We want our own servo motor for the machine builders who buy our drives. They put it on feed axes and on small vertical axes, so it needs a holding brake and an encoder that still knows its position over 3,500 turns after a power cut. Ratings are 8 Nm at standstill, 24 Nm peak and 4,900 rpm top speed. Our drive gives 530 V between phases from its regulated 750 V link, 5.5 A continuous and 22 A peak, plus 24 V for the brake. With the power off, the brake must hold the full 8 Nm. Slow feeds must look clean, so keep cogging under 0.15 Nm peak to peak.

It has to drop into existing machines: 116 mm square flange, 95 j6 pilot 3 mm high, four M8 bolts on a 130 mm circle, plain 24 k6 x 50 shaft end with an M8 centre thread. Belts pull with up to 800 N at the middle of that shaft end, and the bearings should last 20,000 hours at full speed. Stay within 290 mm behind the mounting face, not counting the cables, 175 mm high with the cables plugged in, and 10.5 kg. Customers' cables end in M23 plugs, one for power and one for the encoder, and must be able to leave to the rear, the front or the side. There's coolant spray, so IP65, in 40 °C air with no fan. A fitter must be able to change the encoder without cutting a wire.

We'll make 10,000 a year, and I'd like factory cost under 300 euros including everything we buy in. We're a components maker with our own tooling: presses, moulding, foundry, machining, grinding, gear cutting, welding, sintering, winding and coating, and the usual suppliers of profiles, bearings, electronics, fasteners and rubber.

**Design reasoning**

**1. What the ratings ask of the magnetics**

The 116 mm flange, less a housing wall, leaves about 100 mm for the stator. With a 60 mm bore and a 90 mm stack, 8 Nm needs an air-gap shear of 8 / (2π × 0.03² × 0.09) = 16 kPa, and the peak needs 47 kPa. That suits surface magnets of NdFeB.

- **Eight poles.** Four poles would need about twice the 4.5 mm yoke, and so take a third of the 12.5 mm slot depth. The price is 4 × 4,900 / 60 = 327 Hz in the iron.
- **Twelve tooth coils.** Each stands 9 mm past the stack. A distributed winding needs roughly 25 mm at each end, which would use up all the spare length, and its coils need inserting and lacing.
- **Winding.** There are 46 turns of 0.8 mm wire a coil, four coils in series a phase, in star. I estimate 95 V per 1,000 rpm warm, so the torque constant is √3 × 95 / 104.7 = 1.57 Nm/A and 8 Nm takes 5.1 A. At 20.9 A, 24 Nm leaves over a quarter of the linear torque for saturation.
- **Sheet.** M400-50A at 0.5 mm takes 180 strokes; 0.35 mm would take 257. The cost aim decides for 0.5, at the price of more iron loss. The rotor sheet comes from the middle of the stator's strip, in the same die.

**2. A rotor that runs smoothly and holds its magnets**

Twelve slots and eight poles line up 24 times a turn, so cogging has a 15° period. Turning the rear half of the rotor stack over offsets it by 7.5°, which cancels the main wave without a second sheet or skewed magnets.

At 4,900 rpm a 6.2 g magnet pulls with 0.0062 × 0.027 × 513² = 44 N. Over 48 magnets that puts about 12 MPa into a 0.3 mm glass bandage, against the some hundreds that such tape bears, so glue and bandage suffice. The gap over the bandage is (60 − 58.6) / 2 = 0.7 mm.

**3. Belt pull settles the front bearing**

Bearing centres lie 185 mm apart, and the pull acts 46 mm ahead of the front one. The front bearing takes 800 × 231 / 185 = 1,000 N and the rear 200 N.

- A 6205 (14.8 kN) would pass through the stator bore, but lasts 14.8³ million turns, or 11,000 hours at full speed. It fails.
- A 6206 (19.5 kN) gives 25,000 hours. At 62 mm it can't pass the 60 mm bore, so it goes on after the stator. With its spring's 200 N of thrust, the equivalent load is still 0.56 × 1,000 + 2.2 × 200 = 1,000 N.

The rear 6204 is fixed, and the front one floats against a wave spring. At 80 K rise the aluminium body outgrows the shaft by about 185 × 11.5e-6 × 80 = 0.17 mm, which the spring takes.

The C45 shaft is weakest at its 23.4 mm relief groove: bending there is 32 × 20,000 / (π × 23.4³) = 16 MPa, and peak torque adds 10 MPa of shear. Tripled for the notch, they combine to about 70 MPa, well under the 250 or so that C45 endures in rotating bending.

**4. Brake inside, encoder outside**

A bought permanent-magnet brake for the drive's 24 V, 75 mm across, with 10 Nm cold and 8 Nm guaranteed at 120 °C, sits inboard of the rear bearing. Outboard, it would put the encoder some 40 mm further from that bearing and share its room. Now the encoder's cone starts 5 mm behind the bearing. The brake's pilot clamps the bearing's outer ring through a shim. Its hub is pressed on without a key, so there is no backlash. The loosest pair, 0.014 mm tight, presses with about 34 MPa and holds 0.1 × 34 × π × 22² × 30 / 2 = 78,000 Nmm, or 78 Nm.

The encoder is a bought 56 mm optical unit counting 4,096 turns. Its hollow shaft sits on a 1:10 cone, and a spring-sheet support stops its body from turning while letting it follow the shaft's runout.

**5. Three body pieces on four long screws**

A one-piece cast pot loses. Over 187 mm, 1° of draft makes its bore 6.5 mm wider at one end, and boring that out would open the pores of a casting that must stay tight. So I take:

- **Housing:** extruded 6063-T6, bored 98, 100 and 101 mm, growing rearward, in one chucking.
- **Flange and rear shield:** die-cast A380, turned where they locate. At 10,000 a year the dies replace most of the cutting.
- **Lid:** die-cast A380, used as cast.

Four M5 screws tightened to 5 Nm give about 5 / (0.2 × 0.005) = 5 kN each. The joints then hold 4 × 5,000 × 0.15 × 0.05 = 150 Nm by friction, against 24. A dowel at each end only clocks the pieces.

The stator is shrunk in, with 0.135 to 0.27 mm of interference. At 190 °C the bore opens by about 0.40 mm, so the stack drops in. Once it's cold, a third dowel goes through the housing into the notch in the stack's rim and locks it.

**6. Cables, coolant and the way out**

Straight sockets with plugs standing on them would pass 175 mm. Bought M23 elbows lie low and turn through 240°. They stand on a pad level with the housing's top.

Phase and sensor leads run through a moulded duct past the brake to a socket. This and the brake's socket reach through windows in the shield's floor. Keyed plugs join them to the connector harness. Encoder wires have their own connector. The earth lead ends on its own screw.

O-rings seal both spigots and the connectors, sponge seals the lid, and an FKM lip seals the shaft at π × 0.0298 × 4,900 / 60 = 7.6 m/s.

**7. Making**

- Stamped: both laminations, torque support.
- Moulded: end insulators and lead duct in PPS-GF40, shipping cap in TPE.
- Turned: shaft, rotor end plates, bandage rings. The shaft is also hardened under the seal and ground.
- Cold headed: tie screws.
- Die cut: lid gasket.
- Bought: magnets, wire, insulation, bearings, seals, brake, encoder, connectors, small fasteners.

**8. Assembly and service**

1. Bond, insulate, wind and impregnate the stator; shrink the housing over it, and set the locking dowel in retaining compound.
2. Build the rotor pack, press it on the shaft, add magnets and bandage, and balance.
3. On the open rotor, fit brake, shims, rear bearing and shield, and gauge the 0.25 mm brake gap.
4. Stand the rotor drive end up and lower the wound housing over it. Press on the front bearing by its inner ring, with an anvil under the shaft's rear shoulder.
5. Fit flange, tie screws and seal.
6. Fit the connectors, drop the leads through, latch their plugs, then mount and align the encoder.
7. Close the lid, test, and cap the shaft.

To change an encoder, take off the lid, unplug it, remove three screws and jack it off its cone with an M5 screw. The new one must be aligned to the winding.

**9. Check against the brief**

- **Mounting faces, M23 connectors:** met, with a 116 mm flange, 95 j6 pilot 3 mm high, four 9 mm holes for M8 on 130 mm, a 24 k6 x 50 shaft end with M8 thread, and M23 x 1 mouths.
- **8 Nm, 40 °C, no fan:** to be tested. The copper loses about 3 × 5.2² × 1.47 = 120 W cold and some 160 W hot, at 10.3 A/mm². This needs a heat run on a typical mounting plate.
- **24 Nm, drive currents:** to be tested; I expect 5.2 and 20.9 A.
- **4,900 rpm:** to be tested. With 50 turns a coil, a cold motor would give an estimated 109 V per 1,000 rpm and reach 530 V at 4,860 rpm, just short. The 46 turns give about 465 V warm and 109 × 46 / 50 × 4.9 = 491 V cold. That is only 7% below 530 V and rests on the estimate, so it must be measured on a cold motor. Little torque is left at the top without field weakening. The price is 9% more loss in the copper than with 50 turns of the same wire.
- **Brake, 8 Nm:** met cold by its rating of 10; to be tested hot. Magnets 100 K warmer, with a tenth less flux, leave 10 × 0.9² = 8.1 Nm under a hanging load, just 1% to spare. So the order asks for 8 Nm guaranteed at 120 °C, and the heat run must show that the brake stays below that. I don't have a supplier's word for it in this size yet. If it takes a bigger one, it can only be longer, as the lead duct passes 1 mm from its rim.
- **3,500 turns:** met, 4,096, counted by gears and so without power.
- **Cogging:** to be tested; estimated under 0.1 Nm.
- **800 N and 20,000 hours:** met by calculation, 25,000 hours; grease and seal life to be tested.
- **Length, height, mass:** met, 259 of 290 mm, 156 of 175 mm and 9.2 of 10.5 kg. Plugs up to 29 mm across stay below the elbows' tops.
- **IP65:** to be tested, through a port in the housing.
- **Cable directions:** met, with each connector turning to its own side. A connector turns inward only when its neighbour is turned outward.
- **Encoder change:** met, as its wires end in a plug.
- **300 euros:** not costed; encoder, brake, magnets and connectors must be priced before release. The shared lamination die, 0.5 mm sheet, extrusion, die castings and bare aluminium bearing seats serve it.

Two risks stay open. At 135 °C the housing outgrows the stator by about 0.13 mm, so the loosest pair keeps only a few microns of grip; peak torque must be proved hot. A slipping stator could let a vertical axis fall, so the 3 mm dowel through the housing reaches 2 mm into the stack's notch. If the grip fails, the stack turns by 0.6 mm at most, and the dowel carries 24 / 0.049 = 490 N, or 70 MPa in shear. Retaining compound seals its hole, under the rating label. The front bearing's seat has no steel liner, and relies on an O-ring to stop the ring from creeping. An endurance run, hot and under 800 N, has to show that it does; if the seat wears, the flange needs a liner.

Four proofs hold up the release: the brake's torque and the stator's grip, both hot, keep a load from falling, the cold motor's voltage gives the top speed, and the heat run gives the 8 Nm.

design.py (build123d, millimetres) builds the pieces and their assembly, and ends with product, the parts list, where each made piece names the folder of its shop programs. Its other words: bodies: what moves as one, the first standing still; joins: how the copies of a body hold; joints: a tree, each at 0 in the pose drawn; after: joints that move first; holds_by: the pair that keeps a setting, or hand, or load; loose: taken away before the rest moves; flexible: thin and springy; stops: copies that meet at the end of a range; cables: drawn only; order: each copy with the way it comes from, and how far; show: about six seconds of the product at work; stands: false if it is held, hung or bolted down; mounted: what a wall, door or bench holds; yearly: how many are made in a year; spec: the ratings, loads, sizes and flows of such a product; drives: what moves each axis; tolerances: datums, sizes and fits that matter, by piece. Part 1 of 3:

FILE: design.py
"""Synchronous servo motor with a 116 mm flange, holding brake and multiturn encoder: 8 Nm, 24 Nm peak, 4,900 rpm."""

import math

from build123d import *


# Motor frame: Z runs rearward from the flange face, Y points up, X points to the power connector's side.

FLANGE, FLANGE_T, FLANGE_CORNER = 116, 11, 9
PILOT_D, PILOT_H = 95, 3
BOLT_PCD, BOLT_D = 130, 9
END_D, END_L, END_THREAD, END_THREAD_L = 24, 50, 8, 19
LENGTH = 259  # with the brake
AXIS_HEIGHT = FLANGE / 2

# ISO 286 bands, lower and upper limit on the nominal size: the pilot's, and those of shafts over 18 up to 30
J6, K5, K6, S6 = (-0.009, 0.013), (0.002, 0.011), (0.002, 0.015), (0.035, 0.048)

# Castings and fits
STOCK = 0.5  # left on cast faces that are machined
DRAFT, CORE_DRAFT, ROOM_DRAFT = 1.5, 3.5, 1.4
LEAD_IN = 0.5
EDGE_BREAK = 0.3  # on the castings' edges that a hand meets
CAST_BREAK = STOCK + EDGE_BREAK  # a cast chamfer that facing cuts back to the same
SPIGOT_L, SPIGOT_PLAY = 8, 0.04
GLAND_Z, GLAND_W, GLAND_DEPTH, BODY_CORD = 2.5, 2.7, 1.55, 2  # O-ring grooves in both spigots

# Flange
RECESS_D, RECESS_Z = 85, 5
HUB_D, HUB_Z = 60, 1
RIBS, RIB_W, RIB_Z = 8, 2.2, 2.5
MARK_D, MARK_EYE, MARK_PCD, MARK_H = 9.6, 5, 72, 0.3
SEAL_D, SEAL_W, SEAL_Z = 52, 7, 1.5  # DIN 3760 30 x 52 x 7
FLANGE_WALL, FLANGE_WEB_D, PLATE_WALL, JOINT_LAND, BOLT_SEAT_T = 3.5, 47, 3.5, 2.5, 8
FRONT_HUB_D, FRONT_HUB_END, FRONT_SPIGOT_BORE = 70, 30, 88

# Housing
HOUSING_END = 198
HOUSING_L = HOUSING_END - FLANGE_T
CROWN_R, LOBE_W, LOBE_EDGE, NOTCH_R = 150, 72, 1.5, 12.5
FRONT_BORE, STATOR_BORE, REAR_BORE = 98, 100, 101
TIE_PCD, TIE_ANGLE, TIE_D, TIE_L, TIE_HOLE = 115, 31, 5, 199, 5.5
TIE_ANGLES = [TIE_ANGLE, 180 - TIE_ANGLE, 180 + TIE_ANGLE, -TIE_ANGLE]
TIE_TAP, TIE_DRILL = 8.8, 10  # a bottoming tap leaves 7.6 of full thread, and the screw enters 6.5
VOID_ANGLES = TIE_ANGLES + [90 - a for a in TIE_ANGLES]  # the extrusion is alike on all four sides
VOID_D = 6  # wider than the drilled holes, for the extrusion's scatter
TIE_SHANK_D, TIE_THREAD_L, TIE_HEAD_D, TIE_KEY, TIE_SOCKET = 4.5, 16, 8.5, 4, 2.7  # head as ISO 4762
DOWEL_D, DOWEL_L, DOWEL_R, DOWEL_ANGLE, DOWEL_REAM, DOWEL_DRILL = 3, 8, 55, 285, 6, 7
DOWEL_OUT, CLOCK_D, CLOCK_DRILL = 3, 3.3, 4.2  # the spigots centre; a dowel only clocks, in a blind hole with play
PLUG_X, PLUG_Z, PLUG_D, PLUG_HEAD, PLUG_L, PLUG_GRIP, PLUG_SQUEEZE = 18, 29, 6, 10, 15, 12, 0.45
LABEL_W, LABEL_L, LABEL_Z = 36, 70, 90

# Rear shield, measured from the housing's end
PLATE_T, SHIELD_L, REAR_D, REAR_FOOT_D, REAR_WALL, REAR_DRAFT = 5.5, 45, 101, 106, 2.8, 0.8
HUMP_W, HUMP_TOP, HUMP_WALL = 68, 54, 3.2  # flat top under the connectors
PAD_W, PAD_L = 60, 32
EAR_PCD, EAR_D, EAR_TAP, EAR_DRILL = 98, 8.4, 9, 11
FLOOR_FRONT, FLOOR_BACK, REAR_SPIGOT_BORE, LEDGE_D = -4, 1, 93, 96
REAR_HUB_D, REAR_HUB_END, REAR_SHOULDER_D = 55, 18, 41
WINDOW_PLAY = 0.4  # round the two sockets that reach through the floor
POST_PCD, POST_D, POST_END, POST_ANGLE, POST_TAP, POST_DRILL = 72, 7, 23, 90, 7, 8.5
EARTH_R, EARTH_ANGLE, EARTH_D, EARTH_END, EARTH_TAP, EARTH_DRILL = 39, 25, 9, 14, 8, 10

# Lid
GASKET_T, GASKET_FITTED, GASKET_HOLE = 3, 2, 4.2
LID_Z = HOUSING_END + SHIELD_L + GASKET_FITTED
LID_T, DOME_D, DOME_EDGE, DOME_WALL, LID_HOLE = 3.5, 88, 3.5, 2.5, 4.5
LID_BOSS_D, LID_BOSS_H = 16, 0.5
LIP_PLAY, LIP_WALL, LIP_H, FOOT_W = 0.3, 1.8, 4.5, 7

# Stator: twelve tooth coils
SHEET, SHEETS, STACK_Z = 0.5, 180, 48
STACK_L = SHEET * SHEETS
STACK_END = STACK_Z + STACK_L
BORE_D, SLOTS = 60, 12
SHRINK_FIT, RIM_BAND = 0.22, (-0.05, 0.05)  # the housing goes on at 190 C; its H7 bore still grips the smallest rim when the winding's sensor trips
NOTCH_W, NOTCH_X = 3.6, 47.8
TOOTH_W, SHOE_X, YOKE_X, SLOT_MOUTH, SLOT_CORNER = 8.5, 31.5, 44, 2.6, 0.5
PEG_PCD, PEG_ANGLE, PEG_D, PEG_HOLE, PEG_L = 92.5, 30, 2.1, 2.5, 3.2  # the pegs' play takes up the moulding's scatter over their circle
LINER_T, LINER_BEND, LINER_LIP, WEDGE_EDGE = 0.25, 0.5, 3.2, 0.8
INSULATOR_T, INSULATOR_D, INSULATOR_H, INSULATOR_WALL = 3, 97, 10, 1.8
TOOTH_L = STACK_L + 2 * INSULATOR_T
COIL_END, COIL_GAP, TURNS = 6, 0.5, 46  # with 50, a cold motor would reach the drive's 530 V below 4,900 rpm
COIL_IN, COIL_OUT, COIL_L = SHOE_X + 2 * LINER_T, YOKE_X - 2 * LINER_T, TOOTH_L + 2 * COIL_END
COIL_TOP, WALL_R = STACK_END + INSULATOR_T + COIL_END, YOKE_X + 1.7

# Lead duct and the plugs behind the shield's floor
DUCT_R, DUCT_Z, DUCT_L, DUCT_WALL, DUCT_DRAFT, DUCT_LEG_W = 41.4, 162, 29, 1.2, 0.6, 19
SOCKET_T, SOCKET_L, SOCKET_CORNER, SOCKET_WALL, SOCKET_STUB, STATOR_SOCKET_W, BRAKE_SOCKET_W = 5.6, 10, 1.8, 1, 4, 22, 7
SOCKET_Z = DUCT_Z + DUCT_L
SOCKET_END = SOCKET_Z + SOCKET_L
NOSE_L, GRIP_L = 6, 6

# Rotor: eight poles
POLES, MAGNETS_A_ROW = 8, 6
CORE_FLATS, MAGNET_W, MAGNET_D, MAGNET_CROWN = 50, 16, 58, 22
MAGNET_PITCH, MAGNET_GAP = STACK_L / MAGNETS_A_ROW, 0.3
MAGNET_L = MAGNET_PITCH - MAGNET_GAP
SKEW = 180 / math.lcm(SLOTS, POLES)  # between the two halves of the rotor: half a period of the cogging, which so cancels
NIB_R, CORE_BORE, CORE_PRESS = 27, 32, 0.08
ROD_PCD, ROD_HOLE, ROD_L, LIGHT_PCD, LIGHT_D = 43, 3.2, 104, 42.5, 7
END_PLATE_T, RIM_D, RIM_BORE, RIM_L = 3, 56, 51, 8
BANDAGE_T, BANDAGE_STEP, BAND_RING_L, BAND_RING_T = 0.3, 1.5, 6, 1

# Bearings and what lies along the shaft
FRONT_BEARING, REAR_BEARING = (30, 62, 16), (20, 47, 14)  # bore, outside, width: 6206 and 6204
JOURNAL_FIT = 0.01  # k5 under the bearings, k6 on the drive end
WAVE_ID, WAVE_OD, WAVE_T, WAVE_FITTED, WAVE_SQUEEZE, WAVES = 53, 61, 0.6, 2, 0.2, 4
FRONT_BEARING_Z = FLANGE_T + WAVE_FITTED
REAR_BEARING_Z = HOUSING_END + FLOOR_BACK
REAR_BEARING_END = REAR_BEARING_Z + REAR_BEARING[2]
CREEP_RING_Z, CREEP_GROOVE_DEPTH = FRONT_BEARING_Z + FRONT_BEARING[2] / 2, 1.7  # an O-ring keeps the floating ring from creeping round in its warm seat
TRACK_D, TRACK_LEAD_D, TRACK_Z, TRACK_END, TRACK_RAMP = 29.8, 27.3, 2.8, 11, 1  # the seal's track, which the bearing passes clear; lead-in to DIN 3760
SHIM_T, BEARING_SHIM_BORE = 0.5, 37  # DIN 988; each is chosen from 0.3 to 0.7 in steps of 0.05
SHAFT_CLIP_T, SHAFT_GROOVE_D, SHAFT_GROOVE_W = 1.2, 19, 1.3  # DIN 471 20
SHAFT_CLIP_Z = REAR_BEARING_END + SHIM_T  # the shim before the inner ring sets the brake's gap; a second one behind it takes up what is left to the circlip
COLLAR_D, NECK_D, BRAKE_SEAT_D, BRAKE_HUB_Z = 36, 28, 22, 160
HUB_PRESS = 0.04  # s6 in the brake hub's H7
RELIEF_W, RELIEF_DEPTH = 2, 0.3
CONE_D, CONE_Z, CONE_L, CONE_TAPER, CONE_THREAD, CONE_THREAD_L = 12, 218, 12, 1 / 10, 4, 9
SHAFT_END = CONE_Z + CONE_L

# Brake
BRAKE_D, BRAKE_L, BRAKE_GAP, BRAKE_HUB_D, BRAKE_PCD, BRAKE_ANGLE = 75, 24, 0.25, 32, 66, 60
BRAKE_FACE = HOUSING_END + FLOOR_FRONT
BRAKE_SOCKET_ANGLE = -28

# Encoder and its torque support
SUPPORT_T, SUPPORT_D, SUPPORT_BORE, M3_CLEAR = 0.5, 34, 20, 3.4
LEAF_W, LEAF_OFFSET, LEAF_ROOT, EYE_D, ENCODER_EYE = 2.5, 21, 6.5, 7.5, 11
SUPPORT_REACH = math.sqrt((POST_PCD / 2) ** 2 - LEAF_OFFSET**2)
SUPPORT_TURN = POST_ANGLE - math.degrees(math.atan2(SUPPORT_REACH, LEAF_OFFSET))
SUPPORT_Z = HOUSING_END + POST_END
ENCODER_Z = SUPPORT_Z + SUPPORT_T
ENCODER_D, ENCODER_L, ENCODER_FLANGE_T, ENCODER_HUB_D, ENCODER_POST_PCD = 56, 32, 9, 16, 48
ENCODER_PAD_H, JACK_THREAD = 1, 5
DISC_Z, SCREW_SEAT_Z, SENSOR_BOARD_Z, GEAR_BOARD_Z, BOARD_T = 12, 14, 16, 27, 1.6
HEADER_W, HEADER_H, HEADER_R, ENCODER_PLUG_L = 14, 5, 26, 8

# Connectors, M23: origin on the pad, Z up, the mouth toward +Y
CONNECTOR_PITCH, CONNECTOR_Z, SWIVEL, SWIVEL_INWARD = 32, 215.5, 240, 30
TOE_OUT = {-1: 17, 1: 7}  # how far the left and the right one stand turned outward
BASE_W, BASE_H, BASE_HOLES, NECK_OD, NECK_H = 26, 7, 20, 22.4, 10.4
ELBOW_W, ELBOW_TOP, ELBOW_L, ELBOW_END_D, MOUTH_L = 28, 40, 23, 26, 40
BARREL_Z = (NECK_H + ELBOW_TOP) / 2
LEAD_HOLE, BASE_SCREW_L, BASE_TAP, BASE_DRILL = 16, 12, 5.8, 6.6
LINING_BORE, LINING_RIM, LINING_RIM_T, LINING_L = 14, 18, 0.8, 9.5
SWIVEL_D, SWIVEL_BORE, SWIVEL_FLOOR, SWIVEL_END, SNAP_Z, SWIVEL_SEAL_Z = 20, 15, 2, 3.3, 4.9, 8
COLUMN_D, COVER_T, COVER_PEG_D, COVER_PEG_L, FLUTE_D = 20.4, 2, 4, 2.5, 10
INSERT_D, INSERT_Y, CONTACT_Y, PIN_Y, PIN_END, EARTH_PIN_END, WELL_END = 18, 16, 21, 28, 35, 37, 38
POWER_CONTACT, SIGNAL_CONTACT = (2, 2.6, 4.4), (1, 1.8, 2.8)  # pin, crimp barrel, well round the pin
EARTH_SPRING_T, EARTH_SPRING_Y, EARTH_SPRING_W = 0.3, 22, 4
PHASE_PINS = [(5.5 * math.sin(math.radians(a)), -5.5 * math.cos(math.radians(a))) for a in (-64, 0, 64)]
SMALL_PINS = [(6 * math.sin(math.radians(a)), 6 * math.cos(math.radians(a))) for a in (-51, -17, 17, 51)]
SIGNAL_PINS = [(0, 0)] + [(5.5 * math.sin(math.tau * k / 9), -5.5 * math.cos(math.tau * k / 9)) for k in range(9)]

# Shipping cap
CAP_D, CAP_BORE, CAP_GAP, CAP_L, CAP_EDGE, CAP_CROWN, TIP_D, TIP_H = 27.6, 23.7, 1, 51.6, 4.5, 0.6, 5.6, 1.1

ON_FLOOR = (Align.CENTER, Align.CENTER, Align.MIN)


def tan(degrees):
    return math.tan(math.radians(degrees))


def polar(r, degrees):
    return r * math.cos(math.radians(degrees)), r * math.sin(math.radians(degrees))


def turned(points, degrees):
    """Corners (x, y) or (x, y, radius), turned about the origin."""
    c, s = polar(1, degrees)
    return [(x * c - y * s, x * s + y * c, *rest) for x, y, *rest in points]


def outline(corners, plane=Plane.XY):
    """A sketch through corners (x, y); a third number rounds that corner."""
    with BuildSketch() as flat:
        with BuildLine():
            Polyline(*[c[:2] for c in corners], close=True)
        make_face()
        for x, y, *radius in corners:
            if radius:
                fillet(flat.vertices().sort_by_distance((x, y, 0))[0], radius[0])
    return plane * flat.sketch


def sharp(sketch):
    """The vertices of a sketch at which its outline has a kink."""
    ends = [(edge @ t, edge % t) for edge in sketch.edges() for t in (0, 1)]
    ways = lambda vertex: [way for point, way in ends if (point - Vector(vertex)).length < 1e-4]
    return [vertex for vertex in sketch.vertices() if abs(Vector.dot(*ways(vertex))) < 0.999]


def section(corners):
    """A half section (r, z), to be revolved about Z."""
    return outline(corners, Plane.XZ)


def ring(inner, outer, z0, z1):
    """The half section of a plain ring between two diameters."""
    return section([(inner / 2, z0), (outer / 2, z0), (outer / 2, z1), (inner / 2, z1)])


def tapped(d, depth, drilled, pitch, point=140):
    """The half section of a blind tapped hole, from z = 0 down."""
    core = (d - pitch) / 2
    tip = [] if point == 180 else [(core, -drilled + core / tan(point / 2))]
    return section([(0, 0), (d / 2, 0), (d / 2, -depth), (core, -depth), *(tip or [(core, -drilled)]), (0, -drilled)])


def clocking_hole():
    """The half section of the blind hole that takes a dowel's free end, from z = 0 down."""
    return section([(0, 0), (CLOCK_D / 2, 0), (CLOCK_D / 2, CLOCK_D / 2 / tan(70) - CLOCK_DRILL), (0, -CLOCK_DRILL)])


def blind_holes(half_section, places):
    """Cutters for one hole at each place; the hole runs along the place's -Z."""
    with BuildPart() as hole:
        revolve(half_section, Axis.Z)
    return [place * hole.part for place in places]


def cored(sketch, mouth, depth, draft, radius):
    """The die's core for a pocket that opens toward +Z at z = mouth, with draft and a rounded floor."""
    with BuildPart() as core:
        extrude(Plane.XY.offset(mouth) * sketch, amount=-depth, taper=draft)
        fillet(core.edges().group_by(Axis.Z)[0], radius)
    return core.part


def rim(piece, plane):
    """The outer edges of the largest face that a piece has in a plane."""
    faces = [face for face in piece.faces().filter_by(plane) if plane.contains(face.center(), 1e-4)]
    return max(faces, key=lambda face: face.outer_wire().length).outer_wire().edges()


def spigot(d, root, way):
    """Corners (r, z) of a turned spigot with its O-ring groove, from the root to the lead-in."""
    r, floor = (d - SPIGOT_PLAY) / 2, d / 2 - GLAND_DEPTH
    steps = [(r, 0), (r, GLAND_Z), (floor, GLAND_Z), (floor, GLAND_Z + GLAND_W), (r, GLAND_Z + GLAND_W), (r, SPIGOT_L - LEAD_IN), (r - LEAD_IN, SPIGOT_L)]
    return [(x, root + way * z) for x, z in steps]


DOWEL_AT = polar(DOWEL_R, DOWEL_ANGLE)
LOCK_AT = Pos(NOTCH_X + 0.2, 0, LABEL_Z + LABEL_L / 2) * Rot(0, 90, 0)  # a third dowel, in the notch of the stator's rim and under the label, keeps the stack from turning

# ---------------------------------------------------------------- flange


def flange_pockets():
    """The back of the plate is cored out round the spigot, under the housing's end face, which shuts it all round"""
    with BuildSketch() as pockets:
        add(body_outline(JOINT_LAND))
        Circle(FRONT_BORE / 2 + STOCK + 0.4, mode=Mode.SUBTRACT)
        with Locations(*[polar(TIE_PCD / 2, a) for a in TIE_ANGLES]):
            Circle(TIE_D, mode=Mode.SUBTRACT)
        with PolarLocations(DOWEL_R, 1, DOWEL_ANGLE):
            Circle(DOWEL_D, mode=Mode.SUBTRACT)
            Rectangle(TIE_PCD - FRONT_BORE, RIB_W, mode=Mode.SUBTRACT)
        fillet(sharp(pockets), 1)
    return pockets.sketch


def bolt_seat_outline(grow=0.0):
    near, far = LOBE_W / 2 - grow, FLANGE / 2 - JOINT_LAND + grow
    return outline([(near, near, NOTCH_R + grow), (far, near, 1 + grow), (far, far, FLANGE_CORNER - JOINT_LAND + grow), (near, far, 1 + grow)])


def bolt_seat_cores():
    """Each mounting bolt has a shallow cast seat beside the housing, which drains through the bolt's hole. Its mouth flares, so that its rim is still broken after facing"""
    back = FLANGE_T + STOCK
    with BuildPart() as core:
        add(cored(bolt_seat_outline(), back, back - BOLT_SEAT_T, CORE_DRAFT, 0.5))
        loft([Plane.XY.offset(back - depth) * bolt_seat_outline(CAST_BREAK - depth) for depth in (0, 1)], ruled=True)
    return [place * core.part for place in PolarLocations(0, 4)]


def flange_casting():
    """The flange as it leaves the die, which parts at the back of the plate."""
    back, floor_back = FLANGE_T + STOCK, RECESS_Z + FLANGE_WALL
    lean = tan(CORE_DRAFT)
    seal, web, seat = SEAL_D / 2 - STOCK, FLANGE_WEB_D / 2 - STOCK, FRONT_BEARING[1] / 2 - STOCK
    seal_floor, hub_end, spigot_end = SEAL_Z + SEAL_W - STOCK, FRONT_HUB_END + STOCK, back + SPIGOT_L
    with BuildPart() as casting:
        with BuildSketch(Plane.XY.offset(back)):
            RectangleRounded(FLANGE, FLANGE, FLANGE_CORNER)
        extrude(amount=-(FLANGE_T + 2 * STOCK), taper=DRAFT)
        chamfer(casting.edges().group_by(Axis.Z)[0], CAST_BREAK)
        Cylinder(PILOT_D / 2 - 1, 4 * FLANGE_T, mode=Mode.SUBTRACT)
        revolve(Rot(0, 0, 180 / RIBS) * section([
            (seal, HUB_Z), (HUB_D / 2 - 0.3, HUB_Z, 0.5), (HUB_D / 2, RECESS_Z, 0.8),
            (RECESS_D / 2 - (RECESS_Z + PILOT_H) * lean, RECESS_Z, 0.8), (RECESS_D / 2, -PILOT_H - STOCK),
            (PILOT_D / 2 + STOCK, -PILOT_H - STOCK), (PILOT_D / 2 + STOCK + 0.2, -STOCK),
            (FRONT_BORE / 2 + STOCK + 0.25, back), (FRONT_BORE / 2 + STOCK, spigot_end),
            (FRONT_SPIGOT_BORE / 2, spigot_end), (FRONT_SPIGOT_BORE / 2 - 0.6, floor_back, 1.5),
            (FRONT_HUB_D / 2 + 1, floor_back, 1.5), (FRONT_HUB_D / 2, hub_end),
            (seat, hub_end), (seat - 0.75, back, 0.8), (web - 0.25, back), (web, seal_floor), (seal - 0.45, seal_floor, 0.8),
        ]), Axis.Z)
        # Ribs across the recess, and behind the floor between bearing hub and spigot
        foot, root = RIB_W / 2 + (RECESS_Z - RIB_Z) * tan(6), RECESS_Z + 0.1
        flank = [(RIB_W / 2, RIB_Z, 0.5), (foot, root, 0.9), (foot + 1.2, root), (foot + 1.2, root + 1)]
        front_rib = flank + [(-y, z, *r) for y, z, *r in flank[::-1]]
        back_rib = [(-1.8, floor_back - 1), (1.8, floor_back - 1), (1.25, spigot_end - 2, 0.8), (-1.25, spigot_end - 2, 0.8)]
        for k in range(RIBS):
            across = Plane.YZ.rotated((0, 0, 360 / RIBS * k))
            extrude(outline(front_rib, across.offset(HUB_D / 2 - 1.5)), amount=(RECESS_D - HUB_D) / 2 + 3, dir=across.z_dir)
            between = across.rotated((0, 0, 180 / RIBS))
            extrude(outline(back_rib, between.offset(FRONT_HUB_D / 2 - 1)), amount=(FRONT_SPIGOT_BORE - FRONT_HUB_D) / 2 + 2, dir=between.z_dir)
        # Two round die marks on the floor of the recess
        for d, height in ((MARK_D, MARK_H), (MARK_EYE, 2 * MARK_H)):
            with BuildSketch(Plane.XY.offset(RECESS_Z)):
                with PolarLocations(MARK_PCD / 2, 2, 180 - 180 / RIBS, 720 / RIBS):
                    Circle(d / 2)
            extrude(amount=-height, taper=20)
        add([cored(flange_pockets(), back, back - PLATE_WALL, CORE_DRAFT, 0.5), *bolt_seat_cores()], mode=Mode.SUBTRACT)
        with Locations(*[(*polar(TIE_PCD / 2, a), back) for a in TIE_ANGLES]):
            Cone(1.3, 1.8, TIE_TAP, align=(Align.CENTER, Align.CENTER, Align.MAX), mode=Mode.SUBTRACT)
        with Locations((0, 0, -STOCK)):
            with PolarLocations(BOLT_PCD / 2, 4, 45):
                Cone(BOLT_D / 2 - 0.2, BOLT_D / 2 - 0.85, FLANGE_T + 2 * STOCK, align=ON_FLOOR, mode=Mode.SUBTRACT)
                Cone(BOLT_D / 2 + CAST_BREAK, BOLT_D / 2 + CAST_BREAK - 1.5, 1.5, align=ON_FLOOR, mode=Mode.SUBTRACT)
    return casting.part


def flange_front_cut():
    """Corners (r, z) of the turned face and pilot, from the outside in."""
    return [(FLANGE * 0.7, 0), (PILOT_D / 2, 0), (PILOT_D / 2, LEAD_IN - PILOT_H), (PILOT_D / 2 - LEAD_IN, -PILOT_H),
            (RECESS_D / 2 + EDGE_BREAK, -PILOT_H), (RECESS_D / 2 - 1, 1 + EDGE_BREAK - PILOT_H)]


def flange_seal_cut():
    """Corners (r, z) of the seal's seat, from its mouth inward."""
    return [(SEAL_D / 2 + LEAD_IN, HUB_Z), (SEAL_D / 2, HUB_Z + LEAD_IN), (SEAL_D / 2, SEAL_Z + SEAL_W), (FLANGE_WEB_D / 2 - 1, SEAL_Z + SEAL_W)]


def flange_bearing_cut():
    """Corners (r, z) of the floating bearing's seat, from its mouth inward."""
    r = FRONT_BEARING[1] / 2
    return [(r + LEAD_IN, FRONT_HUB_END), (r, FRONT_HUB_END - LEAD_IN), (r, FLANGE_T), (FLANGE_WEB_D / 2, FLANGE_T), (FLANGE_WEB_D / 2, SEAL_Z + SEAL_W - 1)]


CREEP_GROOVE = (FRONT_BEARING[1] + 2 * CREEP_GROOVE_DEPTH, CREEP_RING_Z - GLAND_W / 2, CREEP_RING_Z + GLAND_W / 2)  # floor diameter, from, to


def make_flange():
    far, before, behind = FLANGE * 0.7, -PILOT_H - 2, FRONT_HUB_END + 2
    spigot_end = FLANGE_T + SPIGOT_L
    with BuildPart() as flange:
        add(flange_casting())
        revolve(section([*flange_front_cut(), (RECESS_D / 2 - 1, before), (far, before)]), Axis.Z, mode=Mode.SUBTRACT)
        revolve(section([*flange_seal_cut(), (0, SEAL_Z + SEAL_W), (0, HUB_Z)]), Axis.Z, mode=Mode.SUBTRACT)
        revolve(section([*flange_bearing_cut(), (0, SEAL_Z + SEAL_W - 1), (0, behind), (FRONT_HUB_D / 2 + 1, behind), (FRONT_HUB_D / 2 + 1, FRONT_HUB_END)]),
                Axis.Z, mode=Mode.SUBTRACT)
        revolve(section([(far, FLANGE_T), *spigot(FRONT_BORE, FLANGE_T, 1), (FRONT_SPIGOT_BORE / 2 - 1, spigot_end), (FRONT_SPIGOT_BORE / 2 - 1, behind), (far, behind)]),
                Axis.Z, mode=Mode.SUBTRACT)
        revolve(ring(0, *CREEP_GROOVE), Axis.Z, mode=Mode.SUBTRACT)
        with PolarLocations(BOLT_PCD / 2, 4, 45):
            Hole(BOLT_D / 2)
            with Locations((0, 0, BOLT_SEAT_T)):
                Cone(0, BOLT_D / 2 + EDGE_BREAK, BOLT_D / 2 + EDGE_BREAK, align=(Align.CENTER, Align.CENTER, Align.MAX), mode=Mode.SUBTRACT)
        add(blind_holes(tapped(TIE_D, TIE_TAP, TIE_DRILL, 0.8, 180), [Pos(*polar(TIE_PCD / 2, a), FLANGE_T) for a in TIE_ANGLES]), mode=Mode.SUBTRACT)
        add(blind_holes(clocking_hole(), [Pos(*DOWEL_AT, FLANGE_T)]), mode=Mode.SUBTRACT)
        chamfer(rim(flange, Plane.XY.offset(FLANGE_T)), EDGE_BREAK)
    return flange.part


# ---------------------------------------------------------------- housing


def body_outline(inset=0.0):
    """Four crowned faces; the corners are notched for the mounting bolts and their key."""
    with BuildSketch() as body:
        Rectangle(FLANGE + 2, FLANGE + 2)
        for k in range(4):
            with PolarLocations(CROWN_R - FLANGE / 2, 1, 90 * k):
                Circle(CROWN_R - inset, mode=Mode.INTERSECT)
        with GridLocations(LOBE_W + FLANGE, LOBE_W + FLANGE, 2, 2):
            RectangleRounded(FLANGE + 2 * inset, FLANGE + 2 * inset, NOTCH_R + inset, mode=Mode.SUBTRACT)
        fillet(sharp(body), LOBE_EDGE)
    return body.sketch


def housing_bore():
    """Corners (r, z) from the rear end forward: rear spigot, stator seat with its shoulder, front spigot."""
    shoulder, seat_end = STACK_Z - FLANGE_T, STACK_END - FLANGE_T + 1
    return [(REAR_BORE / 2 + LEAD_IN, HOUSING_L), (REAR_BORE / 2, HOUSING_L - 3 * LEAD_IN), (REAR_BORE / 2, seat_end + 2), (STATOR_BORE / 2, seat_end),
            (STATOR_BORE / 2, shoulder), (FRONT_BORE / 2, shoulder), (FRONT_BORE / 2, 3 * LEAD_IN), (FRONT_BORE / 2 + LEAD_IN, 0)]


def plug_place():
    """On the top crown, square to it, in the motor frame."""
    lean = math.degrees(math.asin(PLUG_X / CROWN_R))
    return Pos(0, FLANGE / 2 - CROWN_R, PLUG_Z) * Rot(0, 0, -lean) * Pos(0, CROWN_R, 0) * Rot(-90, 0, 0)


def make_housing():
    with BuildPart() as housing:
        with BuildSketch():
            add(body_outline())
            with Locations(*[polar(TIE_PCD / 2, a) for a in VOID_ANGLES]):
                Circle(VOID_D / 2, mode=Mode.SUBTRACT)
        extrude(amount=HOUSING_L)
        revolve(section([*housing_bore(), (0, 0), (0, HOUSING_L)]), Axis.Z, mode=Mode.SUBTRACT)
        add(blind_holes(tapped(DOWEL_D, DOWEL_REAM, DOWEL_DRILL, 0.2, 118), [Pos(*DOWEL_AT, HOUSING_L), Pos(*DOWEL_AT, 0) * Rot(180, 0, 0)]), mode=Mode.SUBTRACT)
        with Locations(Pos(0, 0, -FLANGE_T) * plug_place()):  # port for the leak test
            Cylinder(PLUG_D / 2, 30, mode=Mode.SUBTRACT)
        with Locations(Pos(0, 0, -FLANGE_T) * LOCK_AT):  # reamed for the dowel that locks the stator
            Cylinder(DOWEL_D / 2, 30, mode=Mode.SUBTRACT)
    return housing.part


def tie_screw_outline(thread_d):
    """Corners (r, z) from the head's top to the tip; z = 0 is the face that bears."""
    head, shank_r, run_out = TIE_HEAD_D / 2, TIE_SHANK_D / 2, TIE_THREAD_L - TIE_L
    thread = [(shank_r, run_out), (thread_d / 2, run_out)] if thread_d > TIE_SHANK_D else []
    return [(0, TIE_D), (head - 0.4, TIE_D), (head, TIE_D - 0.5), (head, 0), (shank_r, 0), *thread, (thread_d / 2, -TIE_L), (0, -TIE_L)]


def make_tie_screw():
    """Class 10.9, tightened to 5 Nm: draws rear shield, housing and flange together."""
    with BuildPart() as screw:
        revolve(section(tie_screw_outline(TIE_D)), Axis.Z)
        with BuildSketch(Plane.XY.offset(TIE_D)):
            RegularPolygon(TIE_KEY / 2, 6, major_radius=False)
        extrude(amount=-TIE_SOCKET, mode=Mode.SUBTRACT)
    return screw.part


# ---------------------------------------------------------------- rear shield and lid


def rear_outline(grow=0.0):
    """The rear housing at its mouth: round, flat on top, with four ears for the lid's screws."""
    with BuildSketch() as rear:
        with Locations(Rot(0, 0, 90)):
            Circle(REAR_D / 2 + grow)
        RectangleRounded(HUMP_W + 2 * grow, HUMP_TOP + grow, 6 + grow, align=(Align.CENTER, Align.MIN))
        with PolarLocations(EAR_PCD / 2, 4, 45), Locations(Rot(0, 0, 180)):
            Circle(EAR_D / 2 + grow)
        fillet(sharp(rear), 3 - grow)
    return rear.sketch


def rear_room(inset=0.0):
    """The encoder's room at its mouth."""
    with BuildSketch() as room:
        with Locations(Rot(0, 0, 90)):
            Circle(REAR_D / 2 - REAR_WALL - inset)
        Rectangle(HUMP_W - 2 * inset, HUMP_TOP - HUMP_WALL - inset, align=(Align.CENTER, Align.MIN))
        ear_pitch, ear = EAR_PCD / math.sqrt(2) - EAR_D + REAR_D / 2, REAR_D / 2 + 2 * inset
        with GridLocations(ear_pitch, ear_pitch, 2, 2):
            RectangleRounded(ear, ear, EAR_D / 2 + inset, mode=Mode.SUBTRACT)
        fillet(sharp(room), max(2.5 - inset, 1))
    return room.sketch


def socket_outline(width, grow=0.0):
    with BuildSketch() as socket:
        RectangleRounded(SOCKET_T + 2 * grow, width + 2 * grow, SOCKET_CORNER + grow)
    return socket.sketch


STATOR_SOCKET, BRAKE_SOCKET = Pos(DUCT_R, 0), Rot(0, 0, BRAKE_SOCKET_ANGLE) * Pos(DUCT_R, 0)
POSTS = [polar(POST_PCD / 2, POST_ANGLE + 180 * k) for k in range(2)]
EARTH_AT = polar(EARTH_R, EARTH_ANGLE)


def room_core(mouth):
    """The die's core for the encoder's room. Under the flat top the room reaches past the spigot; a ledge keeps a full wall behind the joint face there"""
    r, root = LEDGE_D / 2, FLOOR_BACK - 0.1
    with BuildPart() as core:
        add(cored(rear_room(), mouth, mouth - FLOOR_BACK, ROOM_DRAFT, 1))
        revolve(section([(r - 1.2, 0), (r - 1.2, root), (r, root, 0.9), (r + (PLATE_T - root) * tan(6), PLATE_T), (FLANGE, PLATE_T), (FLANGE, 0)]), Axis.Z, mode=Mode.SUBTRACT)
        add(cored(rear_room(), mouth, mouth - REAR_WALL, ROOM_DRAFT, 1))
    return core.part


def shield_casting():
    """The rear shield as it leaves the die, which parts at the front of the plate; two slides core the lead holes."""
    front, mouth = -STOCK, SHIELD_L + STOCK
    floor_front, hub_end, post_end = FLOOR_FRONT - STOCK, REAR_HUB_END, POST_END + STOCK
    seat, shoulder = REAR_BEARING[1] / 2 - STOCK, REAR_BEARING_END - HOUSING_END - STOCK
    with BuildPart() as casting:
        extrude(Plane.XY.offset(front) * body_outline(), amount=PLATE_T + STOCK, taper=DRAFT)
        chamfer(casting.edges().group_by(Axis.Z)[-1], EDGE_BREAK)
        extrude(Plane.XY.offset(front) * rear_outline((SHIELD_L - front) * tan(REAR_DRAFT)), amount=mouth - front, taper=REAR_DRAFT)
        with Locations(Pos(0, 0, front) * Rot(0, 0, 90)):
            Cone(REAR_FOOT_D / 2, REAR_D / 2 + 0.1, mouth - front, align=ON_FLOOR)
        with BuildSketch(Plane.XY.offset(front)):
            with Locations((0, FLANGE / 2 + 1.5 * STOCK)):
                Rectangle(PAD_W, 20, align=(Align.CENTER, Align.MAX))
        extrude(amount=PAD_L + STOCK, taper=REAR_DRAFT)
        add(room_core(mouth), mode=Mode.SUBTRACT)
        Cylinder(REAR_HUB_D / 2 - 1, 10, mode=Mode.SUBTRACT)
        revolve(section([
            (seat, floor_front), (REAR_SPIGOT_BORE / 2 - 0.3, floor_front, 0.8), (REAR_SPIGOT_BORE / 2, front - SPIGOT_L),
            (REAR_BORE / 2 + STOCK, front - SPIGOT_L), (REAR_BORE / 2 + STOCK + 0.25, front), (REAR_HUB_D / 2 + 3, front), (REAR_HUB_D / 2 + 3, FLOOR_BACK),
            (REAR_HUB_D / 2 + 0.8, FLOOR_BACK, 1), (REAR_HUB_D / 2, hub_end, 1), (REAR_SHOULDER_D / 2 - STOCK, hub_end),
            (REAR_SHOULDER_D / 2 - STOCK - 0.25, shoulder), (seat - 0.75, shoulder, 0.8),
        ]), Axis.Z)
        # Posts for the torque support, each tied to the hub by a rib, and the earth boss
        with Locations((0, 0, FLOOR_BACK)):
            with Locations(*POSTS):
                Cone(POST_D / 2 + 0.7, POST_D / 2, post_end - FLOOR_BACK, align=ON_FLOOR)
            with Locations(EARTH_AT):
                Cone(EARTH_D / 2 + 0.5, EARTH_D / 2, EARTH_END + STOCK - FLOOR_BACK, align=ON_FLOOR)
        with BuildSketch(Plane.XY.offset(FLOOR_BACK)):
            with PolarLocations((POST_PCD + REAR_HUB_D) / 4 - 1, len(POSTS), POST_ANGLE):
                Rectangle((POST_PCD - REAR_HUB_D) / 2 + 1, 3.6)
        extrude(amount=hub_end - FLOOR_BACK - 2, taper=2)
        # Windows for the sockets of stator and brake; they widen toward the front, and lead the sockets in
        for place, width in ((STATOR_SOCKET, STATOR_SOCKET_W), (BRAKE_SOCKET, BRAKE_SOCKET_W)):
            extrude(Pos(0, 0, FLOOR_BACK + 0.5) * place * socket_outline(width, WINDOW_PLAY), amount=floor_front - FLOOR_BACK - 1.5, taper=-CORE_DRAFT, mode=Mode.SUBTRACT)
        add(lead_cores(), mode=Mode.SUBTRACT)
    return casting.part


def pad_places(offsets=((0, 0),)):
    """Places on the connector pad, Z out of it, in the shield's frame."""
    return [Pos(side * CONNECTOR_PITCH / 2 + x, FLANGE / 2, CONNECTOR_Z - HOUSING_END + z) * Rot(-90, 0, 0) for side in (1, -1) for x, z in offsets]


def lead_cores():
    """The tapered cores of the two lead holes."""
    r = LEAD_HOLE / 2 - STOCK
    return blind_holes(section([(0, 2), (r + 0.1, 2), (r - 0.65, -12), (0, -12)]), pad_places())


def shield_bearing_cut():
    """Corners (r, z) of the fixed bearing's seat, from the brake's face inward."""
    r, shoulder = REAR_BEARING[1] / 2, REAR_BEARING_END - HOUSING_END
    return [(r + LEAD_IN, FLOOR_FRONT), (r, FLOOR_FRONT + LEAD_IN), (r, shoulder), (REAR_SHOULDER_D / 2, shoulder), (REAR_SHOULDER_D / 2, REAR_HUB_END + 1)]


def mouth_edge_break():
    """What the chamfer mill takes off round the shield's mouth."""
    with BuildPart() as waste:
        with Locations((0, 0, SHIELD_L)):
            Box(FLANGE, FLANGE, 1.6)
        loft([Plane.XY.offset(SHIELD_L + z) * rear_outline(-EDGE_BREAK - z) for z in (-1, 1)], ruled=True, mode=Mode.SUBTRACT)
    return waste.part


BASE_SCREWS = [(x * BASE_HOLES / 2, y * BASE_HOLES / 2) for x in (-1, 1) for y in (-1, 1)]
BRAKE_FACE_D = BRAKE_D + 2


def make_rear_shield():
    far, before = FLANGE * 0.7, -SPIGOT_L - 2
    inside = REAR_SPIGOT_BORE / 2 - 1
    with BuildPart() as shield:
        add(shield_casting())
        revolve(section([(far, 0), *spigot(REAR_BORE, 0, -1), (inside, -SPIGOT_L), (inside, before), (far, before)]), Axis.Z, mode=Mode.SUBTRACT)
        revolve(ring(0, BRAKE_FACE_D, before, FLOOR_FRONT), Axis.Z, mode=Mode.SUBTRACT)
        revolve(section([*shield_bearing_cut(), (0, REAR_HUB_END + 1), (0, FLOOR_FRONT)]), Axis.Z, mode=Mode.SUBTRACT)
        # Milled faces: mouth, connector pad, posts and earth boss
        with Locations((0, 0, SHIELD_L)):
            Box(2 * far, 2 * far, 2, align=ON_FLOOR, mode=Mode.SUBTRACT)
        with Locations((0, FLANGE / 2 + 2, 0)):
            Box(2 * far, 4, 2 * SHIELD_L, mode=Mode.SUBTRACT)
        posts = [Pos(*at, POST_END) for at in POSTS]
        earth = Pos(*EARTH_AT, EARTH_END)
        with Locations(*posts, earth):
            Cylinder(EARTH_D / 2 + 0.5, 2, align=ON_FLOOR, mode=Mode.SUBTRACT)
        add(blind_holes(tapped(3, POST_TAP, POST_DRILL, 0.5), posts), mode=Mode.SUBTRACT)
        add(blind_holes(tapped(4, EARTH_TAP, EARTH_DRILL, 0.7), [earth]), mode=Mode.SUBTRACT)
        add(blind_holes(tapped(4, EAR_TAP, EAR_DRILL, 0.7), [Pos(*polar(EAR_PCD / 2, 45 + 90 * k), SHIELD_L) for k in range(4)]), mode=Mode.SUBTRACT)
        add(blind_holes(tapped(3, BASE_TAP, BASE_DRILL, 0.5, 180), pad_places(BASE_SCREWS)), mode=Mode.SUBTRACT)
        with Locations(*pad_places()):
            Cylinder(LEAD_HOLE / 2, 28, mode=Mode.SUBTRACT)
        with Locations(*[polar(TIE_PCD / 2, a) for a in TIE_ANGLES]):
            Cylinder(TIE_HOLE / 2, 2 * PLATE_T + 2, mode=Mode.SUBTRACT)
        add(blind_holes(clocking_hole(), [Pos(*DOWEL_AT, 0) * Rot(180, 0, 0)]), mode=Mode.SUBTRACT)
        with PolarLocations(BRAKE_PCD / 2, 3, BRAKE_ANGLE):
            Cylinder(LID_HOLE / 2, 12, mode=Mode.SUBTRACT)
        add(mouth_edge_break(), mode=Mode.SUBTRACT)
        chamfer([*rim(shield, Plane.XY), *rim(shield, Plane.XZ.offset(-FLANGE / 2))], EDGE_BREAK)
    return shield.part


def make_lid():
    """Used as cast; its origin lies on the gasket face. A foot outside each screw lands on the shield and sets the gasket's squeeze.
    The lip follows the room into its flat top: it carries the gasket, and lets the lid go on one way only."""
    top, r = LENGTH - LID_BOSS_H - LID_Z, DOME_D / 2
    with BuildPart() as lid:
        loft([rear_outline(), Plane.XY.offset(LID_T) * rear_outline(-LID_T * tan(2.5))], ruled=True)
        Cylinder(r - 1.5, 4 * LID_T, mode=Mode.SUBTRACT)
        inner, boss = r - DOME_WALL + 0.2, LID_BOSS_D / 2
        revolve(section([
            (0, top + LID_BOSS_H), (boss - 0.2, top + LID_BOSS_H), (boss, top), (r - 0.55, top, DOME_EDGE), (r, LID_T, 1), (r + 2, LID_T), (r + 2, 0),
            (inner + 0.1, 0, 0.5), (inner - 0.6, top - DOME_WALL, 1.5), (0, top - DOME_WALL),
        ]), Axis.Z)
        lean, tip = LIP_H * tan(CORE_DRAFT), Plane.XY.offset(-LIP_H)
        with BuildPart():
            loft([rear_room(LIP_PLAY), tip * rear_room(LIP_PLAY + lean)], ruled=True)
            loft([rear_room(LIP_PLAY + LIP_WALL + lean), tip * rear_room(LIP_PLAY + LIP_WALL)], ruled=True, mode=Mode.SUBTRACT)
        with PolarLocations(EAR_PCD / 2, 4, 45):
            Cone(LID_HOLE / 2, LID_HOLE / 2 + 0.3, LID_T, align=ON_FLOOR, mode=Mode.SUBTRACT)
        with BuildSketch(mode=Mode.PRIVATE) as foot:
            Circle(EAR_D / 2 - 0.2)
            Rectangle(EAR_D, FOOT_W, align=(Align.MIN, Align.CENTER), mode=Mode.INTERSECT)
            Circle(LID_HOLE / 2, mode=Mode.SUBTRACT)
        with BuildSketch():
            with PolarLocations(EAR_PCD / 2, 4, 45):
                add(foot.sketch)
        extrude(amount=-GASKET_FITTED, taper=4)
    return lid.part


def gasket_outline():
    """Notched for the lid's screws and feet; it runs inboard of them."""
    with BuildSketch() as gasket:
        add(rear_outline())
        with PolarLocations(EAR_PCD / 2, 4, 45):
            Circle(GASKET_HOLE / 2, mode=Mode.SUBTRACT)
            with Locations((-0.3, 0)):
                Rectangle(EAR_D, FOOT_W + 0.6, align=(Align.MIN, Align.CENTER), mode=Mode.SUBTRACT)
    return gasket.sketch


def make_lid_gasket():
    """Drawn at its free thickness; the lid squeezes it by a third."""
    with BuildPart() as gasket:
        with BuildSketch():
            add(gasket_outline())
            add(rear_room(LIP_PLAY), mode=Mode.SUBTRACT)
        extrude(amount=GASKET_T)
    return gasket.part


# ---------------------------------------------------------------- stator

HALF_SLOT = 180 / SLOTS


def slot_corners():
    """One slot about +X, from its mouth along one tooth, past the yoke and back along the next."""
    shoe = turned([(SHOE_X, TOOTH_W / 2, SLOT_CORNER), (YOKE_X, TOOTH_W / 2, SLOT_CORNER)], -HALF_SLOT)
    lip_x = (SHOE_X - SLOT_MOUTH / 2 * math.sin(math.radians(HALF_SLOT))) / math.cos(math.radians(HALF_SLOT))
    side = [(BORE_D / 2 - 1.5, -SLOT_MOUTH / 2), (lip_x, -SLOT_MOUTH / 2, SLOT_CORNER / 2), *shoe]
    return [*side, (YOKE_X / math.cos(math.radians(HALF_SLOT)), 0, SLOT_CORNER), *[(x, -y, *r) for x, y, *r in reversed(side)]]


def notch_corners():
    """The notch in the rim; it lines the sheets up, clocks the stack on the mandrel while the housing is shrunk on, and takes the dowel that locks it."""
    rim, half = STATOR_BORE / 2 + 0.5, NOTCH_W / 2
    return [(rim, -half), (rim, half), (NOTCH_X, half, 0.3), (NOTCH_X, -half, 0.3)]


def make_stator_lamination():
    with BuildPart() as lamination:
        with BuildSketch():
            Circle((STATOR_BORE + SHRINK_FIT) / 2)
            Circle(BORE_D / 2, mode=Mode.SUBTRACT)
            with PolarLocations(0, SLOTS, HALF_SLOT):
                add(outline(slot_corners()), mode=Mode.SUBTRACT)
            with PolarLocations(PEG_PCD / 2, 4, PEG_ANGLE):
                Circle(PEG_HOLE / 2, mode=Mode.SUBTRACT)
            add(outline(notch_corners()), mode=Mode.SUBTRACT)
        extrude(amount=SHEET)
    return lamination.part


def liner_path(inset):
    """Corners of the slot's wall about +X, moved into the slot by inset."""
    x0, x1, y = SHOE_X + inset, YOKE_X - inset, TOOTH_W / 2 + inset
    r = LINER_BEND + LINER_T - inset
    side = turned([(x0, TOOTH_W / 2 + LINER_LIP), (x0, y, r), (x1, y, r)], -HALF_SLOT)
    return [*side, (x1 / math.cos(math.radians(HALF_SLOT)), 0, r), *[(x, -y, *r) for x, y, *r in reversed(side)]]


def make_slot_liner():
    """Creased to the slot's corners; its lips reach past the shoes' tips, and it laps both end insulators."""
    with BuildPart() as liner:
        extrude(outline(liner_path(0) + liner_path(LINER_T)[::-1]), amount=TOOTH_L, dir=(0, 0, 1))
    return liner.part


def make_slot_wedge():
    """A strip folded to a T, about +X. Its arms lap the liner's lips and shut the mouth; its doubled stem parts the two phases, coil ends included."""
    c, s = polar(1, HALF_SLOT)
    arm = turned([(COIL_IN - LINER_T, TOOTH_W / 2 + WEDGE_EDGE), (COIL_IN, TOOTH_W / 2 + WEDGE_EDGE)], -HALF_SLOT)
    side = [*arm, ((COIL_IN - LINER_T * s) / c, -LINER_T), ((YOKE_X - LINER_T) / c - 0.1, -LINER_T)]
    with BuildPart() as wedge:
        extrude(outline([((COIL_IN - LINER_T) / c, 0), *side, *[(x, -y) for x, y in reversed(side)]]), amount=COIL_L, dir=(0, 0, 1))
    return wedge.part


def make_end_insulator():
    """Covers the end of the stack; a wall and a horn on each tooth keep the coils in place."""
    horn_x, shoe_w = BORE_D / 2 + 0.2, 11
    with BuildPart() as insulator:
        with BuildSketch():
            Circle(INSULATOR_D / 2)
            RegularPolygon(YOKE_X, SLOTS, major_radius=False, rotation=HALF_SLOT, mode=Mode.SUBTRACT)
            with PolarLocations(horn_x, SLOTS):
                Rectangle(YOKE_X + 1 - horn_x, TOOTH_W, align=(Align.MIN, Align.CENTER))
                Rectangle(SHOE_X - horn_x, shoe_w, align=(Align.MIN, Align.CENTER))
        extrude(amount=INSULATOR_T)
        revolve(section([(WALL_R, INSULATOR_T), (WALL_R + INSULATOR_WALL + 0.1, INSULATOR_T), (WALL_R + INSULATOR_WALL, INSULATOR_H), (WALL_R + 0.1, INSULATOR_H)]), Axis.Z)
        with BuildSketch(Plane.XY.offset(INSULATOR_T)):
            with PolarLocations(horn_x, SLOTS):
                Rectangle(SHOE_X - horn_x, shoe_w, align=(Align.MIN, Align.CENTER))
        extrude(amount=INSULATOR_H - INSULATOR_T, taper=0.8)
        with PolarLocations(PEG_PCD / 2, 4, PEG_ANGLE):
            Cone(PEG_D / 2 - 0.1, PEG_D / 2, PEG_L, align=(Align.CENTER, Align.CENTER, Align.MAX))
    return insulator.part


def make_coil():
    """Of 0.8 mm wire, round the tooth on +X; the origin lies at the middle of the stack. Drawn as one block"""
    with BuildPart() as coil:
        for x in (COIL_IN, COIL_OUT):
            half = x * tan(HALF_SLOT) - COIL_GAP
            with BuildSketch(Plane.YZ.offset(x)):
                RectangleRounded(2 * half, COIL_L, half - 3)
        loft()
        with BuildSketch(Plane.YZ):
            Rectangle(TOOTH_W + 2 * LINER_T, TOOTH_L)
        extrude(amount=YOKE_X, mode=Mode.SUBTRACT)
    return coil.part


def duct_taper(inset):
    """The duct's outside, or with inset its bore; the origin lies at the middle of its mouth."""
    with BuildPart() as taper:
        loft([socket_outline(STATOR_SOCKET_W, DUCT_L * tan(DUCT_DRAFT) - inset), Plane.XY.offset(DUCT_L) * socket_outline(STATOR_SOCKET_W, -inset)], ruled=True)
    return taper.part


def make_lead_duct():
    """Takes the phase and sensor leads past the brake to their socket. Its leg is bonded in between a coil and the insulator's wall, and the shield's window holds its far end."""
    grow = (DUCT_Z - COIL_TOP) * tan(DUCT_DRAFT)
    with BuildPart() as duct:
        add(duct_taper(0))
        add(duct_taper(DUCT_WALL), mode=Mode.SUBTRACT)
        with BuildSketch():
            with Locations(Pos(-DUCT_R, 0) * Rot(0, 0, 180)):
                Circle(WALL_R + grow)
            with Locations((COIL_OUT - DUCT_R - grow, 0)):
                Rectangle(SOCKET_T, DUCT_LEG_W, align=(Align.MIN, Align.CENTER), mode=Mode.INTERSECT)
        extrude(amount=COIL_TOP - COIL_END - DUCT_Z, taper=DUCT_DRAFT)
    return duct.part


def make_winding_sensor():
    with BuildPart() as sensor:
        Box(3, 6, 2, align=ON_FLOOR)
        fillet(sensor.edges().filter_by(Axis.Z), 0.8)
    return sensor.part


# ---------------------------------------------------------------- rotor


def core_corners():
    """Eight flats for the magnets, with a nib between each two."""
    seat, half = CORE_FLATS / 2, MAGNET_W / 2 + 0.1
    nib_x = (NIB_R - half * math.sin(math.pi / POLES)) / math.cos(math.pi / POLES)
    pole = [(nib_x, -half, 0.3), (seat, -half), (seat, half), (nib_x, half, 0.3)]
    return [corner for k in range(POLES) for corner in turned(pole, 360 / POLES * k)]


ROD_ANGLE = 180 / POLES
RODS = [polar(ROD_PCD / 2, ROD_ANGLE + 90 * k) for k in range(4)]
ROD_HOLES = turned(RODS, SKEW / 2)
LIGHT_HOLES = [polar(LIGHT_PCD / 2, ROD_ANGLE + SKEW / 2 + 45 + 90 * k) for k in range(4)]

def make_rotor_lamination():
    """Its holes stand half the skew off the nibs, so that the rear half of the stack, turned over on the rods, is offset by the whole."""
    with BuildPart() as lamination:
        with BuildSketch():
            add(outline(core_corners()))
            Circle(CORE_BORE / 2, mode=Mode.SUBTRACT)
            with Locations(*ROD_HOLES):
                Circle(ROD_HOLE / 2, mode=Mode.SUBTRACT)
            with Locations(*LIGHT_HOLES):
                Circle(LIGHT_D / 2, mode=Mode.SUBTRACT)
        extrude(amount=SHEET)
    return lamination.part


def make_magnet():
    """Crowned more tightly than the bore, so that the air gap widens toward its edges."""
    with BuildPart() as magnet:
        with BuildSketch():
            with Locations(Pos(MAGNET_D / 2 - MAGNET_CROWN, 0) * Rot(0, 0, 180)):
                Circle(MAGNET_CROWN)
            with Locations((CORE_FLATS / 2, 0)):
                Rectangle(MAGNET_W, MAGNET_W, align=(Align.MIN, Align.CENTER), mode=Mode.INTERSECT)
        extrude(amount=MAGNET_L)
    return magnet.part


def end_plate_outside():
    """Corners (r, z) from the rim's end to the face that lies on the stack."""
    end = END_PLATE_T + RIM_L
    return [(RIM_D / 2 - LEAD_IN, end), (RIM_D / 2, end - LEAD_IN), (RIM_D / 2, END_PLATE_T + BANDAGE_STEP - 1), (MAGNET_D / 2, END_PLATE_T - 1), (MAGNET_D / 2, 0)]


def end_plate_inside():
    """Corners (r, z) from the rim's end through the bore."""
    return [(RIM_BORE / 2, END_PLATE_T + RIM_L), (RIM_BORE / 2, END_PLATE_T), (CORE_BORE / 2 + LEAD_IN, END_PLATE_T), (CORE_BORE / 2, END_PLATE_T - LEAD_IN), (CORE_BORE / 2, 0)]


def make_rotor_end_plate():
    """Shuts the magnets in, and carries the bandage's edge on its rim."""
    with BuildPart() as plate:
        revolve(section(end_plate_outside() + end_plate_inside()[::-1]), Axis.Z)
        with Locations(*RODS):
            Hole(ROD_HOLE / 2)
    return plate.part


def make_bandage():
    """The origin lies at the middle of the stack. The resin that fills the valleys between the magnets isn't drawn"""
    on_plate = [(RIM_D / 2, END_PLATE_T + RIM_L - 1), *end_plate_outside()[2:4]]
    under = [(r, STACK_L / 2 + z) for r, z in on_plate] + [(r, -STACK_L / 2 - z) for r, z in on_plate[::-1]]
    with BuildPart() as bandage:
        revolve(section(under + [(r + BANDAGE_T, z) for r, z in under[::-1]]), Axis.Z)
    return bandage.part


BAND_RING_BORE, BAND_RING_LIP = RIM_D + 2 * BANDAGE_T, RIM_BORE + 2


def make_bandage_ring():
    """Its lip lies on the end plate's rim at z = 0."""
    bore, outside = BAND_RING_BORE / 2, BAND_RING_BORE / 2 + BAND_RING_T
    with BuildPart() as band:
        revolve(section([(bore + 0.3, -BAND_RING_L), (outside, -BAND_RING_L), (outside, BAND_RING_T), (BAND_RING_LIP / 2, BAND_RING_T),
                         (BAND_RING_LIP / 2, 0), (bore, 0), (bore, 0.3 - BAND_RING_L)]), Axis.Z)
    return band.part


COLLAR_Z, COLLAR_END = FRONT_BEARING_Z + FRONT_BEARING[2], STACK_Z - END_PLATE_T
CORE_SEAT_END, JOURNAL_Z = STACK_END + END_PLATE_T + 1, REAR_BEARING_Z - 1
JOURNAL_END = SHAFT_CLIP_Z + 3.5


def shaft_front():
    """Corners (r, z) from the drive end to the collar."""
    end, journal = (END_D + JOURNAL_FIT) / 2, (FRONT_BEARING[0] + JOURNAL_FIT) / 2
    return [(end - 1, -END_L), (end, 1 - END_L), (end, 0), (TRACK_LEAD_D / 2, 0), (TRACK_D / 2, TRACK_Z), (TRACK_D / 2, TRACK_END), (journal, TRACK_END + TRACK_RAMP),
            (journal, COLLAR_Z), (COLLAR_D / 2 - LEAD_IN, COLLAR_Z), (COLLAR_D / 2, COLLAR_Z + LEAD_IN), (COLLAR_D / 2, COLLAR_END)]


def shaft_rear():
    """Corners (r, z) from the encoder's cone to the collar."""
    tip, cone = (CONE_D - CONE_L * CONE_TAPER) / 2, CONE_D / 2
    journal, brake, core = (REAR_BEARING[0] + JOURNAL_FIT) / 2, (BRAKE_SEAT_D + HUB_PRESS) / 2, (CORE_BORE + CORE_PRESS) / 2
    return [(tip - 0.3, SHAFT_END), (tip + 0.3 * CONE_TAPER / 2, SHAFT_END - 0.3), (cone, CONE_Z), (cone, JOURNAL_END),
            (journal - LEAD_IN, JOURNAL_END), (journal, JOURNAL_END - LEAD_IN), (journal, JOURNAL_Z),
            (brake - LEAD_IN, JOURNAL_Z), (brake, JOURNAL_Z - LEAD_IN), (brake, BRAKE_HUB_Z),
            (NECK_D / 2 - LEAD_IN, BRAKE_HUB_Z), (NECK_D / 2, BRAKE_HUB_Z - LEAD_IN), (NECK_D / 2, CORE_SEAT_END + 1.5),
            (core - LEAD_IN, CORE_SEAT_END + 1.5), (core, CORE_SEAT_END), (core, COLLAR_END), (COLLAR_D / 2, COLLAR_END)]


# Grooves (floor diameter, from, to): wheel reliefs at the ground shoulders, and the circlip's groove
FRONT_GROOVES = [(END_D - 2 * RELIEF_DEPTH, -RELIEF_W, 0), (FRONT_BEARING[0] - 2 * RELIEF_DEPTH, COLLAR_Z - RELIEF_W, COLLAR_Z)]
REAR_GROOVES = [(SHAFT_GROOVE_D, SHAFT_CLIP_Z, SHAFT_CLIP_Z + SHAFT_GROOVE_W), (BRAKE_SEAT_D - 2 * RELIEF_DEPTH, BRAKE_HUB_Z, BRAKE_HUB_Z + RELIEF_W)]
END_CENTRE_D, CONE_CENTRE_D = 12.2, 5.5  # mouths of the 60 degree centres


def make_shaft():
    """The seat of the rotor pack is knurled, and drawn plain"""
    with BuildPart() as shaft:
        revolve(section([(0, -END_L), *shaft_front()[:-1], *shaft_rear()[::-1], (0, SHAFT_END)]), Axis.Z)
        for d, z0, z1 in FRONT_GROOVES + REAR_GROOVES:
            revolve(ring(d, COLLAR_D, z0, z1), Axis.Z, mode=Mode.SUBTRACT)
        ends = [(Pos(0, 0, -END_L) * Rot(180, 0, 0), END_THREAD, END_THREAD_L, 1.2, END_CENTRE_D), (Pos(0, 0, SHAFT_END), CONE_THREAD, CONE_THREAD_L, 0.7, CONE_CENTRE_D)]
        for place, d, depth, pitch, mouth in ends:
            add(blind_holes(tapped(d, depth, depth + d * 0.75, pitch), [place]), mode=Mode.SUBTRACT)
            add(blind_holes(section([(0, 0), (mouth / 2, 0), (0, -mouth / 2 / tan(30))]), [place]), mode=Mode.SUBTRACT)
    return shaft.part


def make_shipping_cap():
    """Its mouth lies at z = 0."""
    wall = (CAP_D - CAP_BORE) / 2
    crown = -CAP_L - CAP_CROWN
    with BuildPart() as cap:
        revolve(section([(CAP_BORE / 2 + 0.3, 0), (CAP_D / 2, 0, 0.6), (CAP_D / 2, -CAP_L + 0.3, CAP_EDGE), (TIP_D / 2, crown, 1.5), (TIP_D / 4, crown - TIP_H, 1.5),
                         (0, crown - TIP_H), (0, crown - TIP_H + wall), (TIP_D / 2, crown + wall), (CAP_BORE / 2, -CAP_L + wall + 0.1, CAP_EDGE - wall), (CAP_BORE / 2, -1)]), Axis.Z)
    return cap.part


# ---------------------------------------------------------------- bought: bearings, seals, rings


def race_d(bearing):
    return round(bearing[0] + 0.32 * (bearing[1] - bearing[0]), 1)


def make_inner_ring(bearing):
    with BuildPart() as inner:
        revolve(ring(bearing[0], race_d(bearing), 0, bearing[2]), Axis.Z)
    return inner.part
